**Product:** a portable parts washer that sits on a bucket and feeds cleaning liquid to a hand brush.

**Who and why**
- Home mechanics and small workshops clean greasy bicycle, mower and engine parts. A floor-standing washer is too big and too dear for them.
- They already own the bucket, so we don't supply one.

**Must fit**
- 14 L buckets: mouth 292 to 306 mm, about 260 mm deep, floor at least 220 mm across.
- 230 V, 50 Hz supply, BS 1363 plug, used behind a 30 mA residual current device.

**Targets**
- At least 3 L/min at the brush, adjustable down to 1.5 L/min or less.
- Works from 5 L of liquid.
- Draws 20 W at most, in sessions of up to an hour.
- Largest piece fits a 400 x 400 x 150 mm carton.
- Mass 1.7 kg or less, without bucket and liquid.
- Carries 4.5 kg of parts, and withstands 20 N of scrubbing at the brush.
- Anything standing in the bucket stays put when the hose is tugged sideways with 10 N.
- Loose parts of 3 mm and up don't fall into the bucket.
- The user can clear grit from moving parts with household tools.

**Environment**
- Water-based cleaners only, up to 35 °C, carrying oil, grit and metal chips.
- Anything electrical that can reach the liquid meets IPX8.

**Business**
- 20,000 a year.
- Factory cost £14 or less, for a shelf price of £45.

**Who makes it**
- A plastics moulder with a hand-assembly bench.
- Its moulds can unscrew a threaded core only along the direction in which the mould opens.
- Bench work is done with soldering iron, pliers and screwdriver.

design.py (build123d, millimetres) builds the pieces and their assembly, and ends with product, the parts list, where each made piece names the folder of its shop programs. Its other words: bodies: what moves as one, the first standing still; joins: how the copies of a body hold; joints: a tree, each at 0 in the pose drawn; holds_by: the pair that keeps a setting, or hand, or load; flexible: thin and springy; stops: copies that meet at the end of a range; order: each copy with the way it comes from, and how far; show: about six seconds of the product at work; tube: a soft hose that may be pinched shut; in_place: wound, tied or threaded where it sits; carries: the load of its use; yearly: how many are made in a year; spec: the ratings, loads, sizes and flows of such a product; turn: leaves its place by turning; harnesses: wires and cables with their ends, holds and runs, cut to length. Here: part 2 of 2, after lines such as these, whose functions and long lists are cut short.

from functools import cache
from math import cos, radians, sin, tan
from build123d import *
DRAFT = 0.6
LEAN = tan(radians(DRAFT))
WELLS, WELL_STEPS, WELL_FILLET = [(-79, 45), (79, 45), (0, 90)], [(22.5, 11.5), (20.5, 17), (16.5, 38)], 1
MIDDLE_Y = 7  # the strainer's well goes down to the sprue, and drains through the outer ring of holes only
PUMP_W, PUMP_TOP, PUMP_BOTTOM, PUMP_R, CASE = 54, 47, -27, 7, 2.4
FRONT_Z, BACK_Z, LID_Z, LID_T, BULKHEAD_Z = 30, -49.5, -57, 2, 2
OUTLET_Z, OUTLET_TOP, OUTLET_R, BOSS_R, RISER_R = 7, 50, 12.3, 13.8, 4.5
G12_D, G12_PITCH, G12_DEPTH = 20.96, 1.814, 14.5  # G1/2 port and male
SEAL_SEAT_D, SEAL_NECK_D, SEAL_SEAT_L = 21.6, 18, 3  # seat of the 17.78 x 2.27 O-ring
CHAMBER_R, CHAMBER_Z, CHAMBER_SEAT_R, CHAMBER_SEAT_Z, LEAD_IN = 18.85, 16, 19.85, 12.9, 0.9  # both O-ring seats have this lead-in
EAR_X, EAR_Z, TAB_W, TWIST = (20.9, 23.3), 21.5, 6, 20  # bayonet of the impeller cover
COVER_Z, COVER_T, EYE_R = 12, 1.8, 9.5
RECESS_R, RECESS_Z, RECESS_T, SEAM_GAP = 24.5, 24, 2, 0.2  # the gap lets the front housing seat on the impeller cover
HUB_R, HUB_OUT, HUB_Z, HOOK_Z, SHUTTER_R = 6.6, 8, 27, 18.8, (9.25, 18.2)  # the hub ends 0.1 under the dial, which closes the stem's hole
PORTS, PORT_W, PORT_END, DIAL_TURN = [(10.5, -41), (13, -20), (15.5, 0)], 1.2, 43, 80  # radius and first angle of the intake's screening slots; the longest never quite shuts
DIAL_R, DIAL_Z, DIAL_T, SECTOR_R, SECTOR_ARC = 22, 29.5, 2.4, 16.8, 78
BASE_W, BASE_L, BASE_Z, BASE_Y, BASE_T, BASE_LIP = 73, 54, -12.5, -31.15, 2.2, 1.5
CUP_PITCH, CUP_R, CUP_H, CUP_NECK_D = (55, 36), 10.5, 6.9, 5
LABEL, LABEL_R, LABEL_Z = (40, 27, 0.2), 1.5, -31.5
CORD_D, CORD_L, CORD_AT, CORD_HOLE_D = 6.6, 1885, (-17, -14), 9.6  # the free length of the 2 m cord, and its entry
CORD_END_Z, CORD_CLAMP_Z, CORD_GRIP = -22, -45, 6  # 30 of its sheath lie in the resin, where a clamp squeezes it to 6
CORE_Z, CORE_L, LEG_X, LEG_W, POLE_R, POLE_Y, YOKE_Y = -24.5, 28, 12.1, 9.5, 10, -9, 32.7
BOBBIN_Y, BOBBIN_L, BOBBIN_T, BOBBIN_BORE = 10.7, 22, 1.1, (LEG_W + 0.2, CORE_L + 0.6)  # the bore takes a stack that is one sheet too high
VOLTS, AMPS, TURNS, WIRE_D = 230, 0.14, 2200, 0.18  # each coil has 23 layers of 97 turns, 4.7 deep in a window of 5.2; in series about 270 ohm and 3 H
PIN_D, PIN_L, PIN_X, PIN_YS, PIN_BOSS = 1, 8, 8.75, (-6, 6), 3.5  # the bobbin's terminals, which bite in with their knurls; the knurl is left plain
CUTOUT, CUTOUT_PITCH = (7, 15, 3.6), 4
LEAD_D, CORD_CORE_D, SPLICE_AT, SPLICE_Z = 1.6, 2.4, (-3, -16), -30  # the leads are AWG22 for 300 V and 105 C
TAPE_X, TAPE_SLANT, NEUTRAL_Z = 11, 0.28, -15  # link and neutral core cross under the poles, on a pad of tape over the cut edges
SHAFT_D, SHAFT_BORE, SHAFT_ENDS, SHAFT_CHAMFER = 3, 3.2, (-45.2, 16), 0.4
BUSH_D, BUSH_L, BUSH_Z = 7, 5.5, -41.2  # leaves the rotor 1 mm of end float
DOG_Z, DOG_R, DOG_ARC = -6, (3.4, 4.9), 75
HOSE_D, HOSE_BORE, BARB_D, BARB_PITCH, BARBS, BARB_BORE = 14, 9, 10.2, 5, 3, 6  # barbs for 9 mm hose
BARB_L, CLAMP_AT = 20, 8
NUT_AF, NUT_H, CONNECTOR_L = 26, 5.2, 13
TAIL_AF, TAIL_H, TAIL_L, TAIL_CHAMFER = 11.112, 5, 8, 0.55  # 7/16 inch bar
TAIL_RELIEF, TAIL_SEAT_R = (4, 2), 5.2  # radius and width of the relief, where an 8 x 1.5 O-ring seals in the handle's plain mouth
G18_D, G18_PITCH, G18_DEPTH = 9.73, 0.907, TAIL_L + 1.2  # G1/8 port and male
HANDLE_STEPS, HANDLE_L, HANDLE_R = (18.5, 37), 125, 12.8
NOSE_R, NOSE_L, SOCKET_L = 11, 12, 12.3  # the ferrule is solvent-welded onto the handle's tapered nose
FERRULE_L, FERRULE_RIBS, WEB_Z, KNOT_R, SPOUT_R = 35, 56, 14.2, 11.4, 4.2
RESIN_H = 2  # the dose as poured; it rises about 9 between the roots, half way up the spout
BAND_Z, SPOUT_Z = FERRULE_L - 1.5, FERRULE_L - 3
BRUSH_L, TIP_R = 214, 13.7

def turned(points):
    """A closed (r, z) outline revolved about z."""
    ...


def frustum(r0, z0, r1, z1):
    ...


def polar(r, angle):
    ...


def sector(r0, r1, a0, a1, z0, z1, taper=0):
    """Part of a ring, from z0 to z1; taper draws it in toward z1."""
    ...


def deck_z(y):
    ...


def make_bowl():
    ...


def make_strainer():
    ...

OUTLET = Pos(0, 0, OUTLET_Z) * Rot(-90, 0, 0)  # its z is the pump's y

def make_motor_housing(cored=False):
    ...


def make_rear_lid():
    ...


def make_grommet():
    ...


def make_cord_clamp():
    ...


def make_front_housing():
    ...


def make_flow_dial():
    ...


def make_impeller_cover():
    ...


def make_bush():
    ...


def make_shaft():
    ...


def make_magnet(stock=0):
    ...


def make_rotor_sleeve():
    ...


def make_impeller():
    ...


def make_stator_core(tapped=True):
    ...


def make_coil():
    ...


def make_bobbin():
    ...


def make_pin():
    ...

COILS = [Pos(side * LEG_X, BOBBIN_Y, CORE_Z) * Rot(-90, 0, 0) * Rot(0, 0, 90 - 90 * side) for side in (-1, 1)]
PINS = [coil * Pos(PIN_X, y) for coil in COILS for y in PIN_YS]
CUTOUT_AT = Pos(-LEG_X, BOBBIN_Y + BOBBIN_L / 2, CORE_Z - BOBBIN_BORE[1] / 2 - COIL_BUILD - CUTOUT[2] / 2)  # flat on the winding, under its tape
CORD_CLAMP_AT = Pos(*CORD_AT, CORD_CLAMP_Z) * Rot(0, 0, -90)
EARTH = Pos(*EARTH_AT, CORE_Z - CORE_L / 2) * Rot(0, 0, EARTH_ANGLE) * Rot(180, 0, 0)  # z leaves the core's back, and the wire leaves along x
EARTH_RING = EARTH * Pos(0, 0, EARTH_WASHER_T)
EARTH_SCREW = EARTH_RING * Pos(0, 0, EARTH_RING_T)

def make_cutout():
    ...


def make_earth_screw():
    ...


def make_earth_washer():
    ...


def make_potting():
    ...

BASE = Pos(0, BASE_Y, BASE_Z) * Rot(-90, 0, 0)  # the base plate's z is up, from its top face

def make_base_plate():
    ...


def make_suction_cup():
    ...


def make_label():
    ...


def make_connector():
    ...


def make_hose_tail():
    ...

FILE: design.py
@cache
def make_handle():
    (a, b), end, seat = HANDLE_STEPS, HANDLE_L + NOSE_L, TAIL_RELIEF[1]
    with BuildPart() as handle:
        with BuildSketch(Plane.XZ):
            with BuildLine():
                Polyline((TAIL_SEAT_R + 0.25, 0), (6.3, 0), (6.6, 0.4), (7.4, a), (8.3, a), (8.7, a + 0.4), (8.9, b), (9.9, b), (10.3, b + 0.4))
                ThreePointArc((10.3, b + 0.4), (11.85, 81), (HANDLE_R, HANDLE_L))
                Polyline((HANDLE_R, HANDLE_L), (NOSE_R, HANDLE_L), (NOSE_R - NOSE_L * LEAN, end), (9.3, end),
                         (8.3, 81), (7.5, b + 2.5), (6.3, b), (6.1, a + 2.5), (4.6, a), (4.2, G18_DEPTH + 2.5), (BARB_BORE / 2 + 0.05, G18_DEPTH + 1.5), (BARB_BORE / 2, G18_DEPTH),
                         (G18_D / 2, G18_DEPTH), (G18_D / 2, seat), (TAIL_SEAT_R, seat), (TAIL_SEAT_R, 0.5), (TAIL_SEAT_R + 0.25, 0))  # bore
            make_face()
        revolve(axis=Axis.Z)
        with Locations((0, 0, end)):
            Box(2 * HANDLE_R, 4, 4, mode=Mode.SUBTRACT)  # two notches hold the moulding while the thread's core unscrews
    return handle.part


def fluted(r0, z0, r1, z1, count, depth):
    """A finely ribbed cone."""
    with BuildPart() as body:
        for r, z in ((r0, z0), (r1, z1)):
            with BuildSketch(Plane.XY.offset(z)):
                Polygon(*[polar(r * (1 - depth / r0 * (k % 2)), 180 * k / count) for k in range(2 * count)], align=None)
        loft(ruled=True)
    return body.part


def knot_r(z):
    """The bore of the ferrule's cup."""
    return KNOT_R - (FERRULE_L - z) * LEAN * 1.1


@cache
def make_ferrule():
    with BuildPart() as ferrule:
        add(turned([(NOSE_R + 0.05, 0), (HANDLE_R - 0.35, 0), (HANDLE_R + 0.05, BAND_Z), (HANDLE_R + 0.4, BAND_Z), (HANDLE_R + 0.2, FERRULE_L), (KNOT_R + 0.5, FERRULE_L),
                    (knot_r(BAND_Z), BAND_Z), (knot_r(WEB_Z), WEB_Z), (SPOUT_R + 0.2, WEB_Z), (SPOUT_R, SPOUT_Z - 2), (SPOUT_R - 0.2, SPOUT_Z), (BARB_BORE / 2, SPOUT_Z),
                    (BARB_BORE / 2 + 0.2, SOCKET_L), (NOSE_R + 0.05 - SOCKET_L * LEAN, SOCKET_L)]))  # cup and spout lead the knot in, which a pointed pin in the spout parts
        add(fluted(HANDLE_R + 0.2, BAND_Z - 5, HANDLE_R + 0.35, BAND_Z, FERRULE_RIBS, 0.45) - frustum(KNOT_R + 0.7, 0, KNOT_R + 0.7, FERRULE_L))
    return ferrule.part


@cache
def make_root_resin():
    with BuildPart() as resin:
        add(frustum(KNOT_R + 0.5, WEB_Z, KNOT_R + 0.5, WEB_Z + RESIN_H))
        add([make_ferrule(), frustum(SPOUT_R - 0.5, 0, SPOUT_R - 0.5, FERRULE_L)], mode=Mode.SUBTRACT)
    return resin.part


@cache
def make_bristles():
    root, tip = WEB_Z + RESIN_H, BRUSH_L - HANDLE_L
    with BuildPart() as knot:  # the filaments are drawn as one bundle, and the liquid's way between them as one bore
        add(frustum(knot_r(root) - 0.2, root, KNOT_R - 0.2, FERRULE_L))
        add(fluted(KNOT_R + 0.5, FERRULE_L, TIP_R, tip, 48, 0.12))
        add(turned([(0, root), (SPOUT_R + 0.2, root), (SPOUT_R + 0.1, FERRULE_L), (BARB_BORE / 2, tip), (0, tip)]), mode=Mode.SUBTRACT)
    return knot.part


@cache
def make_ear_clamp():
    r = HOSE_D / 2 - 0.2
    with BuildPart() as clamp:
        with BuildSketch():
            Circle(r + 0.6)
            with Locations((r + 1, 0)):
                Rectangle(3, 2.2)
            with Locations((r + 2.4, 0)):
                SlotOverall(5, 2.2, rotation=90)
                SlotOverall(3.8, 1, rotation=90, mode=Mode.SUBTRACT)
            Circle(r, mode=Mode.SUBTRACT)
        extrude(amount=3.5, both=True)
        with BuildSketch(Plane.XZ.offset(r + 0.3)):  # the band's interlock
            RectangleRounded(5, 4.5, 1)
            Circle(1, mode=Mode.SUBTRACT)
        extrude(amount=1)
    return clamp.part


@cache
def make_spring_clamp():
    r = HOSE_D / 2 - 0.2
    with BuildPart() as clamp:
        Cylinder(r + 0.8, 8)
        with Locations(Rot(0, 0, 40) * Pos(r + 2.5, 0)):
            Box(6, 0.8, 8)
            Box(3.5, 0.8, 4.4, mode=Mode.SUBTRACT)
        with Locations(Rot(0, 0, -40) * Pos(r + 3, 0)):
            Box(7, 0.8, 3.6)
        add(sector(r + 0.4, r + 1, -38, 36, -2.2, 2.2) - sector(r, r + 1, -38, 36, -1.8, 1.8), mode=Mode.SUBTRACT)
        Hole(r)
    return clamp.part


@cache
def make_plug():
    # BS 1363/A plug, on its back with the cord entry toward +x
    with BuildPart() as plug:
        with BuildSketch() as body:
            Polygon((24, -25), (24, 25), (2, 25), (-24, 10), (-24, -10), (2, -25), align=None)
            fillet(body.vertices(), 7)
        extrude(amount=20)
        with Locations((30, 0, 8)):
            Cylinder(6, 14, rotation=(0, 90, 0))
        with Locations((10, 11.1, 20), (10, -11.1, 20)):
            Box(4, 6.35, 17.7, align=(Align.CENTER, Align.CENTER, Align.MIN))
        with Locations((10 - 22.2, 0, 20)):
            Box(8, 4, 22.7, align=(Align.CENTER, Align.CENTER, Align.MIN))
    return plug.part


def o_ring(bore, cord):
    with BuildPart() as body:
        Torus((bore + cord) / 2, cord / 2)
    return body.part


def make_washer():
    return turned([(1.6, 0), (3.5, 0), (3.5, 0.5), (1.6, 0.5)])


PUMP = Pos(250.5, -65, CUP_H + BASE_T - BASE_Y) * Rot(0, 0, -2.5) * Rot(90, 0, 0)
BRUSH = Pos(-103.5, -96.1, 109.2) * Rot(0, 0, 31.4) * Rot(0, 102.2, 0)
CONNECTOR = PUMP * OUTLET * Pos(0, 0, OUTLET_TOP)
TAIL = BRUSH * Rot(180, 0, 0)
PUMP_END, BRUSH_END = CONNECTOR * Pos(0, 0, NUT_H), TAIL * Pos(0, 0, TAIL_H)
PLUG = Pos(-135, 170)
HOSE_WAY = [(-154, -119, 117.5), (-182, -122.5, 114), (-219, -117, 104), (-280, -79, 69), (-319, 10, 27), (-309, 82, 9), (-245, 160, 12.2), (-189, 200, 28), (-88, 218, 99),
            (-19, 211, 148), (57, 171, 201), (118, 113, 230), (165, 52, 241), (207, -5, 220), (228, -38, 195), (242, -59, 164)]
HANK, HANK_R, HANK_TURNS = Vector(-10, 192, CORD_D / 2), 39, 6
CORD_WAY = [*(HANK + Vector(*polar(HANK_R, 30 * k - 90)) for k in range(12 * HANK_TURNS + 1)), (45, 150, 4), (105, 150, 4), (160, 135, 15), (200, 50, 26)]


def spot(place, x=0, y=0, z=0):
    return (place * Pos(x, y, z)).position


def way(place, x=0, y=0, z=1):
    return spot(place, x, y, z) - spot(place)


@cache
def make_hose():
    a, b = spot(BRUSH_END, z=BARB_L + 1), spot(PUMP_END, z=BARB_L + 1)
    with BuildPart() as hose:
        with BuildLine() as path:
            Line(spot(BRUSH_END), a)
            Spline(a, *HOSE_WAY, b, tangents=(way(BRUSH_END), -way(PUMP_END)), tangent_scalars=(1, 1))
            Line(b, spot(PUMP_END))
        with BuildSketch(Plane(BRUSH_END)):
            Circle(HOSE_D / 2)
            Circle(HOSE_BORE / 2, mode=Mode.SUBTRACT)
        sweep(path=path.wire())
    return hose.part


if __name__ == "__main__":
    assembly = Compound(children=[
        Location() * make_bowl(),  # Bowl-1
        Pos(0, MIDDLE_Y, deck_z(MIDDLE_Y) - WELL_STEPS[1][1]) * make_strainer(),  # Strainer-1
        PUMP * make_motor_housing(),  # Motor housing-1
        PUMP * make_rear_lid(),  # Rear lid-1
        PUMP * Pos(*CORD_AT, LID_Z) * make_grommet(),  # Cord grommet-1
        PUMP * Pos(0, 0, CORE_Z) * make_stator_core(),  # Stator core-1
        *[PUMP * place * make_bobbin() for place in COILS],  # Bobbin
        *[PUMP * place * make_coil() for place in COILS],  # Coil
        *[PUMP * place * make_pin() for place in PINS],  # Terminal pin
        PUMP * CUTOUT_AT * make_cutout(),  # Thermal cut-out-1
        PUMP * CORD_CLAMP_AT * make_cord_clamp(),  # Cord clamp-1
        PUMP * EARTH * make_earth_washer(),  # Earth washer-1
        PUMP * EARTH_SCREW * make_earth_screw(),  # Earth screw-1
        PUMP * make_potting(),  # Potting-1
        *[PUMP * place * make_bush() for place in (Pos(0, 0, BUSH_Z) * Rot(180, 0, 0), Pos(0, 0, COVER_Z))],  # Shaft bush
        PUMP * Pos(0, 0, SHAFT_ENDS[0]) * make_shaft(),  # Shaft-1
        *[PUMP * Pos(0, 0, z) * make_washer() for z in (BUSH_Z, COVER_Z - 0.5)],  # Thrust washer
        PUMP * Pos(0, 0, CORE_Z) * make_magnet(),  # Magnet-1
        PUMP * Pos(0, 0, CORE_Z) * make_rotor_sleeve(),  # Rotor sleeve-1
        PUMP * make_impeller(),  # Impeller-1
        PUMP * make_impeller_cover(),  # Impeller cover-1
        PUMP * Pos(0, 0, (CHAMBER_SEAT_Z + CHAMBER_Z - LEAD_IN) / 2) * o_ring(37, 1.5),  # Cover seal-1
        PUMP * make_front_housing(),  # Front housing-1
        PUMP * make_flow_dial(),  # Flow dial-1
        PUMP * Pos(0, 0, RECESS_Z + 0.75) * o_ring(2 * HUB_OUT, 1.5),  # Dial friction ring-1
        PUMP * BASE * make_base_plate(),  # Base plate-1
        *[PUMP * BASE * place * Pos(0, 0, -BASE_T - CUP_H) * make_suction_cup() for place in GridLocations(*CUP_PITCH, 2, 2)],  # Suction cup
        PUMP * Pos(0, PUMP_TOP - LABEL_Z * LEAN, LABEL_Z) * Rot(DRAFT - 90, 0, 0) * make_label(),  # Rating label-1
        CONNECTOR * Rot(0, 0, 14) * make_connector(),  # Connector-1
        CONNECTOR * Pos(0, 0, -SEAL_SEAT_L / 2) * o_ring(17.78, 2.27),  # Outlet seal-1
        PUMP_END * Pos(0, 0, CLAMP_AT) * Rot(0, 0, -85) * make_spring_clamp(),  # Spring clamp-1
        Location() * make_hose(),  # Hose-1
        BRUSH_END * Pos(0, 0, CLAMP_AT) * Rot(0, 0, -125) * make_ear_clamp(),  # Ear clamp-1
        TAIL * make_hose_tail(),  # Hose tail-1
        BRUSH * Pos(0, 0, TAIL_RELIEF[1] / 2) * o_ring(2 * TAIL_RELIEF[0], 1.5),  # Tail seal-1
        BRUSH * make_handle(),  # Handle-1
        BRUSH * Pos(0, 0, HANDLE_L) * make_ferrule(),  # Ferrule-1
        BRUSH * Pos(0, 0, HANDLE_L) * make_root_resin(),  # Root resin-1
        BRUSH * Pos(0, 0, HANDLE_L) * make_bristles(),  # Bristles-1
        PLUG * make_plug(),  # Plug-1
    ])

AXIS, UP = way(PUMP), Vector(0, 0, 1)
BRUSH_AXIS = way(BRUSH)


def made(folder, material, finish, **more):
    return {"folder": folder, "material": material, "finish": finish, **more}


def thread(male, d, pitch, start, end):
    return {"male": male, "d": d, "pitch": pitch, "from": start, "to": end}


def put(copy, side, travel=60):
    return {"put": copy if isinstance(copy, list) else [copy], "from": side, "travel": travel}


THREADS = {
    "Motor housing": [thread(False, G12_D, G12_PITCH, (0, OUTLET_TOP - SEAL_SEAT_L, OUTLET_Z), (0, OUTLET_TOP - G12_DEPTH, OUTLET_Z))],
    "Connector": [thread(True, G12_D, G12_PITCH, (0, 0, -CONNECTOR_L), (0, 0, -SEAL_SEAT_L))],
    "Hose tail": [thread(True, G18_D, G18_PITCH, (0, 0, -TAIL_L), (0, 0, -TAIL_RELIEF[1]))],
    "Handle": [thread(False, G18_D, G18_PITCH, (0, 0, TAIL_RELIEF[1]), (0, 0, G18_DEPTH))],
}
CUPS = [f"Suction cup-{k}" for k in range(1, 5)]
BOBBIN_PINS = {k: [f"Terminal pin-{2 * k - 1}", f"Terminal pin-{2 * k}"] for k in (1, 2)}
CASE_BLACK = "#262626 plastic"


# ---------------------------------------------------------------- wiring

def wire_end(copy, by, place, at, out, **more):
    return {"on": copy, "by": by, "at": spot(place, *at), "out": way(place, *out), **more}


def pin_tip(k):
    return wire_end(f"Terminal pin-{k}", "solder", PUMP * PINS[k - 1], (0, 0, -PIN_L), (0, 0, -1))


def cutout_lead(side):
    return wire_end("Thermal cut-out-1", "lead", PUMP * CUTOUT_AT, (side * CUTOUT_PITCH / 2, -CUTOUT[1] / 2, 0), (0, -1, 0))


def pole_tape(x, z, d):
    """Polyester tape holds a wire of diameter d under a pole, clear of the well and the ribs, until the resin sets."""
    return {"by": "tape", "on": "Stator core-1", "at": spot(PUMP, x, POLE_Y - d / 2, z), "along": way(PUMP, 1, 0, -TAPE_SLANT)}


def pole_corner(k):
    """Where the lead from pin k turns in under the pole, wide of its edge."""
    return spot(PINS[k - 1], 1, 0, POLE_Y - BOBBIN_Y - 1.3)


def dressed(*via):
    """A run that is bent by hand, round corners in the pump's axes."""
    return {"via": [v if isinstance(v, (str, int, float)) else spot(PUMP, *v) for v in via], "dressed": True}


def winding_ends(k, nets):
    """Start and finish of a winding leave by the flange's slots, and are wrapped and soldered at the roots of their pins."""
    coil, ends, runs, wires = COILS[k - 1], {}, [], []
    for name, pin, y, net in zip(("start", "finish"), BOBBIN_PINS[k], PIN_YS, nets):
        side = y / abs(y)
        ends[name] = wire_end(f"Coil-{k}", "lead", PUMP * coil, (PIN_X, y / 2, BOBBIN_T), (0, 0, -1))
        ends[f"{name} pin"] = wire_end(pin, "solder", PUMP * coil, (PIN_X, y - side * PIN_D / 2, -PIN_BOSS - 2), (0, -side, 1))
        runs.append(dressed(name, 6, spot(coil, PIN_X, y / 2, 0.5 - PIN_BOSS), f"{name} pin"))
        wires.append([net, f"{name}.1", f"{name} pin.1", "0.025 mm2 enamelled orange", AMPS])  # the winding's own 0.18 wire
    return {"name": f"Coil {k} ends", "after": f"Coil-{k}", "ends": ends, "runs": runs, "wires": wires}


# Live runs from the plug's fuse through the cut-out and both coils to neutral; the link joins the coils' finishes, so that their fluxes add
LINK = {
    "name": "Coil link", "after": "@coil 2",
    "ends": {"pin 2": pin_tip(2), "pin 4": pin_tip(4)},
    "holds": {"left": pole_tape(-TAPE_X, CORE_Z + TAPE_X * TAPE_SLANT, LEAD_D), "right": pole_tape(TAPE_X, CORE_Z - TAPE_X * TAPE_SLANT, LEAD_D)},
    "runs": [dressed("pin 2", 21, pole_corner(2), "left", 23, (0, -12, CORE_Z), "right", 21, pole_corner(4), "pin 4")],
    "wires": [["LINK", "pin 2.1", "pin 4.1", "AWG22 red", AMPS]],
}
SPLICE = {"by": "splice", "at": spot(PUMP, *SPLICE_AT, SPLICE_Z), "along": -AXIS}  # crimped, under a shrink sleeve
CUTOUT_LEADS = {
    "name": "Cut-out leads", "after": "Thermal cut-out-1",
    "ends": {"splice": SPLICE, "in": cutout_lead(1), "out": cutout_lead(-1), "pin 1": pin_tip(1)},
    "runs": [dressed("splice", 47, (*SPLICE_AT, spot(CUTOUT_AT).Z), spot(CUTOUT_AT, CUTOUT_PITCH / 2, -20), "in"),
             dressed("out", 43, spot(CUTOUT_AT, -CUTOUT_PITCH / 2, -14), spot(CUTOUT_AT, -PIN_X, -28), spot(PINS[0], z=-17), "pin 1")],
    "wires": [["L", "splice.1", "in.1", "AWG22 white", AMPS], ["L_COIL", "out.1", "pin 1.1", "AWG22 white", AMPS]],
}
# Lid, grommet and clamp are threaded on first, and the ring terminal is crimped after them; the earth core is the longest, so that it lets go last
MAINS = {
    "name": "Mains cord", "after": "Earth washer-1",
    "ends": {
        "plug": wire_end("Plug-1", "mould", PLUG, (37, 0, 8), (1, 0, 0)),
        "sheath": {"by": "strip", "at": spot(PUMP, *CORD_AT, CORD_END_Z), "along": AXIS},
        "splice": {**SPLICE, "along": AXIS, "mates": "Cut-out leads.splice"},
        "pin 3": pin_tip(3),
        "earth": wire_end("Earth screw-1", "ring M3", PUMP * EARTH_RING, (0, 0, 0), (1, 0, 0), row=-AXIS, fitted_in_place=True),
    },
    "holds": {
        "grommet": {"by": "Cord grommet-1", "at": spot(PUMP, *CORD_AT, LID_Z), "along": AXIS},
        "clamp": {"by": "Cord clamp-1", "at": spot(PUMP * CORD_CLAMP_AT), "along": AXIS},
        "tape": pole_tape(TAPE_X, NEUTRAL_Z, CORD_CORE_D),
    },
    "runs": [
        ["plug", CORD_L, *CORD_WAY, "grommet", CORD_CLAMP_Z - LID_Z, "clamp", CORD_END_Z - CORD_CLAMP_Z, "sheath"],
        dressed("sheath", 31, (*CORD_AT, -15), (*SPLICE_AT, -15), "splice"),
        dressed("sheath", 38, (*CORD_AT, -10), (0, CORD_AT[1], -12), "tape", 21, pole_corner(3), "pin 3"),
        dressed("sheath", 70, (*CORD_AT, -18), (CORD_AT[0], -20, -6), (1, -20, -6), spot(EARTH_RING, 19, 0, 1.7), "earth"),
    ],
    "cables": [{"kind": "H05RN-F 3G0.75 rubber cable", "d": CORD_D, "from": "plug", "to": "sheath",
                "cores": [["L", "L", "L", "brown", AMPS], ["N", "N", "N", "blue", AMPS], ["PE", "E", "E", "green-yellow", 0]]}],
    "wires": [["L", "sheath.L", "splice.1", "0.75 mm2 brown", AMPS], ["N", "sheath.N", "pin 3.1", "0.75 mm2 blue", AMPS], ["PE", "sheath.E", "earth.1", "0.75 mm2 green-yellow"]],
}

product = {
    "name": "Bucket-top parts washer with flow-through brush",
    "yearly": 20000,
    "pieces": {
        "Bowl": made("bowl", "PP", "black plastic"),
        "Strainer": made("strainer", "PP", "black plastic"),
        "Motor housing": made("motor_housing", "ABS V0", CASE_BLACK, threads=THREADS["Motor housing"]),
        "Rear lid": made("rear_lid", "ABS V0", CASE_BLACK),
        "Front housing": made("front_housing", "ABS", CASE_BLACK),
        "Flow dial": made("flow_dial", "ABS", "black plastic"),
        "Impeller cover": made("impeller_cover", "ABS", "black plastic"),
        "Impeller": made("impeller", "acetal (POM)", "white plastic"),
        "Rotor sleeve": made("rotor_sleeve", "acetal (POM)", "white plastic"),
        "Magnet": made("magnet", "ceramic ferrite magnet", "dark grey ceramic"),
        "Shaft": made("shaft", "stainless steel 316", "stainless steel"),
        "Shaft bush": made("bush", "rubber NBR", "black rubber"),
        "Stator core": made("stator_core", "electrical steel M400-50A", "steel"),
        "Bobbin": made("bobbin", "PA6-GF30 V0", "white plastic"),
        "Coil": made("coil", "copper winding", "copper"),
        "Potting": made("potting", "cast epoxy", "black plastic"),
        "Base plate": made("base_plate", "ABS", CASE_BLACK),
        "Suction cup": made("suction_cup", "TPE", "black rubber"),
        "Rating label": made("label", "polyester film", "white plastic"),
        "Connector": made("connector", "PP", "#d8201c plastic", threads=THREADS["Connector"]),
        "Hose tail": made("hose_tail", "brass C360", "nickel", threads=THREADS["Hose tail"]),
        "Handle": made("handle", "ABS", "#e3d884 plastic", threads=THREADS["Handle"]),
        "Ferrule": made("ferrule", "ABS", "black plastic"),
        "Root resin": made("root_resin", "cast epoxy", "black plastic"),
        "Bristles": {"bought": "nylon brush filament 0.4 x 75, bundle 21 across", "material": "PA6", "finish": "white plastic", "grams": 22},
        "Hose": {"bought": "NBR hose 9 x 14, 1.3 m", "material": "rubber NBR", "finish": "#2b2b2b rubber", "tube": HOSE_D},  # it swells over the barbs, but is drawn at its free size
        "Spring clamp": {"bought": "spring band hose clamp 14", "material": "spring steel", "finish": "zinc steel", "flexible": True},
        "Ear clamp": {"bought": "single-ear hose clamp 15.7", "material": "stainless steel 304", "finish": "stainless steel", "flexible": True},
        "Outlet seal": {"bought": "ORING 17.78x2.27", "material": "rubber NBR"},
        "Cover seal": {"bought": "ORING 37x1.5", "material": "rubber NBR"},
        "Tail seal": {"bought": "ORING 8x1.5", "material": "rubber NBR"},
        "Dial friction ring": {"bought": "ORING 16x1.5", "material": "rubber NBR"},
        "Thrust washer": {"bought": "NYLON M3"},
        "Thermal cut-out": {"bought": "thermal cut-out 250 V 2 A, opens at 85 C, insulated case, two AWG22 leads", "material": "PBT-GF30", "finish": "white plastic", "grams": 2},
        "Terminal pin": {"bought": "tinned bobbin pin 1 x 8 with knurled shank", "material": "phosphor bronze", "finish": "tin"},
        "Cord clamp": {"bought": "crimp-on cord clamp for 6.6 cord", "material": "stainless steel 304", "finish": "stainless steel"},
        "Earth screw": {"bought": "ISO7045 M3x8", "finish": "zinc steel"},
        "Earth washer": {"bought": "DIN 6798 A 3.2 serrated lock washer", "material": "spring steel", "finish": "zinc steel"},
        "Cord grommet": {"bought": "sealing grommet for 6.6 cord, hole 9.6, wall 2", "material": "rubber NBR", "finish": "black rubber"},
        "Plug": {"bought": "BS 1363/A moulded plug 250 V with 3 A fuse, on 2 m of H05RN-F 3G0.75 cord", "material": "PVC", "finish": "black plastic", "grams": 190},
    },
    "bodies": {"frame": ["Bowl-1"], "rotor": ["Magnet-1", "Rotor sleeve-1"], "impeller": ["Impeller-1"], "dial": ["Flow dial-1"]},

    "joins": [
        ["Strainer-1", "Bowl-1", "rests"],
        ["Rotor sleeve-1", "Magnet-1", "overmould"],
        *[[copy, "Potting-1", "glue"] for copy in ("Motor housing-1", "Stator core-1", "Bobbin-1", "Bobbin-2", "Coil-1", "Coil-2", "Thermal cut-out-1", "Cord clamp-1")],
        *[[pin, f"Bobbin-{k}", "press"] for k, pins in BOBBIN_PINS.items() for pin in pins],
        ["Rear lid-1", "Motor housing-1", "glue"], ["Cord grommet-1", "Rear lid-1", "snap"], ["Rating label-1", "Motor housing-1", "glue"],
        ["Shaft bush-1", "Motor housing-1", "press"], ["Shaft bush-2", "Impeller cover-1", "press"], ["Shaft-1", "Shaft bush-1", "press"], ["Shaft-1", "Shaft bush-2", "press"],
        ["Front housing-1", "Impeller cover-1", "snap"], ["Flow dial-1", "Front housing-1", "snap"], ["Impeller-1", "Rotor sleeve-1", "snap"],
        ["Base plate-1", "Motor housing-1", "snap"], *[[cup, "Base plate-1", "snap"] for cup in CUPS],
        ["Hose-1", "Connector-1", "press"], ["Hose-1", "Hose tail-1", "press"], ["Spring clamp-1", "Hose-1", "clamp"], ["Ear clamp-1", "Hose-1", "crimp"],
        ["Ferrule-1", "Handle-1", "glue"], ["Root resin-1", "Ferrule-1", "glue"], ["Bristles-1", "Root resin-1", "glue"],  # the roots stand right through the resin, but are drawn to its face
    ],
    "joints": [
        {"name": "rotor", "type": "hinge", "on": "frame", "moves": "rotor", "at": spot(PUMP, z=CORE_Z), "axis": AXIS},
        # The impeller turns freely on the rotor's stem until the dog picks it up, either way
        {"name": "free run", "type": "hinge", "on": "rotor", "moves": "impeller", "at": spot(PUMP), "axis": AXIS, "range": [0, 360 - 2 * DOG_ARC], "holds_by": "load"},
        {"name": "dial", "type": "hinge", "on": "frame", "moves": "dial", "at": spot(PUMP, z=RECESS_Z), "axis": AXIS, "range": [-DIAL_TURN, 0],
         "holds_by": ["Dial friction ring-1", "Flow dial-1"]},
    ],
    "stops": [
        *[{"joint": "free run", "at": at, "between": ["Impeller-1", "Rotor sleeve-1"]} for at in (0, 360 - 2 * DOG_ARC)],
        *[{"joint": "dial", "at": at, "between": ["Flow dial-1", "Front housing-1"]} for at in (0, -DIAL_TURN)],
    ],
    "harnesses": [winding_ends(1, ("L_COIL", "LINK")), winding_ends(2, ("N", "LINK")), LINK, CUTOUT_LEADS, MAINS],
    "order": [
        {"put": ["Bowl-1"]}, put("Strainer-1", UP),
        *[{"group": f"coil {k}", "steps": [{"put": [f"Bobbin-{k}"]}, put(pins, -UP, 10), {"put": [f"Coil-{k}"], "in_place": "wound"}]} for k, pins in BOBBIN_PINS.items()],
        {"group": "lid", "steps": [{"put": ["Rear lid-1"]}, put("Cord grommet-1", -AXIS, 20)]},  # it waits on the cord until the resin is poured
        {"group": "stator", "steps": [{"put": ["Stator core-1"]}, put("@coil 1", -UP), put("@coil 2", -UP), put("Thermal cut-out-1", -AXIS, 20),
                                      put("Plug-1", (0, 1, 0)), put("Cord clamp-1", -UP, 20), put("Earth washer-1", -AXIS, 20), put("Earth screw-1", -AXIS, 20)]},
        {"group": "rotor", "steps": [{"put": ["Magnet-1"]}, put("Rotor sleeve-1", AXIS), put("Impeller-1", AXIS, 30)]},  # the sleeve is moulded through the magnet, not pushed on
        {"group": "spindle", "steps": [{"put": ["Shaft-1"]}, put("Shaft bush-1", -AXIS, 15), put("Thrust washer-1", AXIS, 70), put("@rotor", AXIS, 70), put("Thrust washer-2", AXIS, 15)]},
        {"group": "cover", "steps": [{"put": ["Impeller cover-1"]}, put("Shaft bush-2", -AXIS, 15), put("Cover seal-1", -AXIS, 15)]},
        {"group": "base", "steps": [{"put": ["Base plate-1"]}, put(CUPS, -UP, 15)]},
        {"group": "front", "steps": [{"put": ["Front housing-1"]}, put("Dial friction ring-1", AXIS, 15), put("Flow dial-1", AXIS, 20)]},
        {"group": "outlet", "steps": [{"put": ["Connector-1"]}, put("Outlet seal-1", -UP, 20)]},
        {"group": "pump", "steps": [
            {"put": ["Motor housing-1"]}, put("@stator", -AXIS), {"put": ["Potting-1"], "in_place": "poured"}, put("@lid", -AXIS, 20), put("Rating label-1", UP, 10), put("@spindle", AXIS, 80),
            {**put("@cover", AXIS, 20), "turn": {"at": spot(PUMP), "axis": AXIS, "angle": TWIST}}, put("@base", AXIS, 70), put("@front", AXIS, 40), put("@outlet", UP, 25)]},
        {"group": "tail", "steps": [{"put": ["Hose tail-1"]}, put("Tail seal-1", BRUSH_AXIS, 15)]},
        {"group": "brush", "steps": [{"put": ["Ferrule-1"]}, {"put": ["Root resin-1"], "in_place": "poured"}, put("Bristles-1", BRUSH_AXIS, 30),
                                     put("Handle-1", -BRUSH_AXIS, 20), put("@tail", -BRUSH_AXIS, 20)]},
        {"group": "wash set", "steps": [{"put": ["Hose-1"]}, put("Spring clamp-1", -UP, 20), put("Ear clamp-1", BRUSH_AXIS, 20), put("@pump", -UP, 30), put("@brush", BRUSH_AXIS, 30)]},
        put("@wash set", UP, 200),
    ],
    "show": [{"move": {"dial": -DIAL_TURN}, "seconds": 1.2}, {"move": {"dial": 0}, "seconds": 1.2}, {"move": {"rotor": 2160}, "seconds": 4, "steady": True}],
    "carries": [{"on": ["Bowl-1"], "newtons": 50}],
    "spec": {
        "grams": 1480, "volts": VOLTS, "watts": 16, "ip": 68,  # 16 W is the rating, and about 12 W is drawn at 3.5 L/min; the pump is IPX8, with no dust rating
        "mates": [["Motor housing-1", "G1/2 port", spot(CONNECTOR), UP], ["Connector-1", "G1/2 male", spot(CONNECTOR), -UP],
                  ["Handle-1", "G1/8 port", spot(BRUSH), -BRUSH_AXIS], ["Hose tail-1", "G1/8 male", spot(BRUSH), BRUSH_AXIS], ["Bowl-1", "bucket mouth 292 to 306"]],
        "flows": [{"of": "water", "bar": 0.14, "in": spot(PUMP, DIAL_R + 1.2, 0, RECESS_Z + 2), "out": spot(BRUSH, z=BRUSH_L - 3), "open": {"dial": 0}, "bore": 5}],
        "loads": [{"in": "Motor housing-1", "bar": 0.16}, {"joint": "rotor", "newton_metres": 0.13}],  # a seventh over the shut-off pressure; peak torque at starting
    },
}
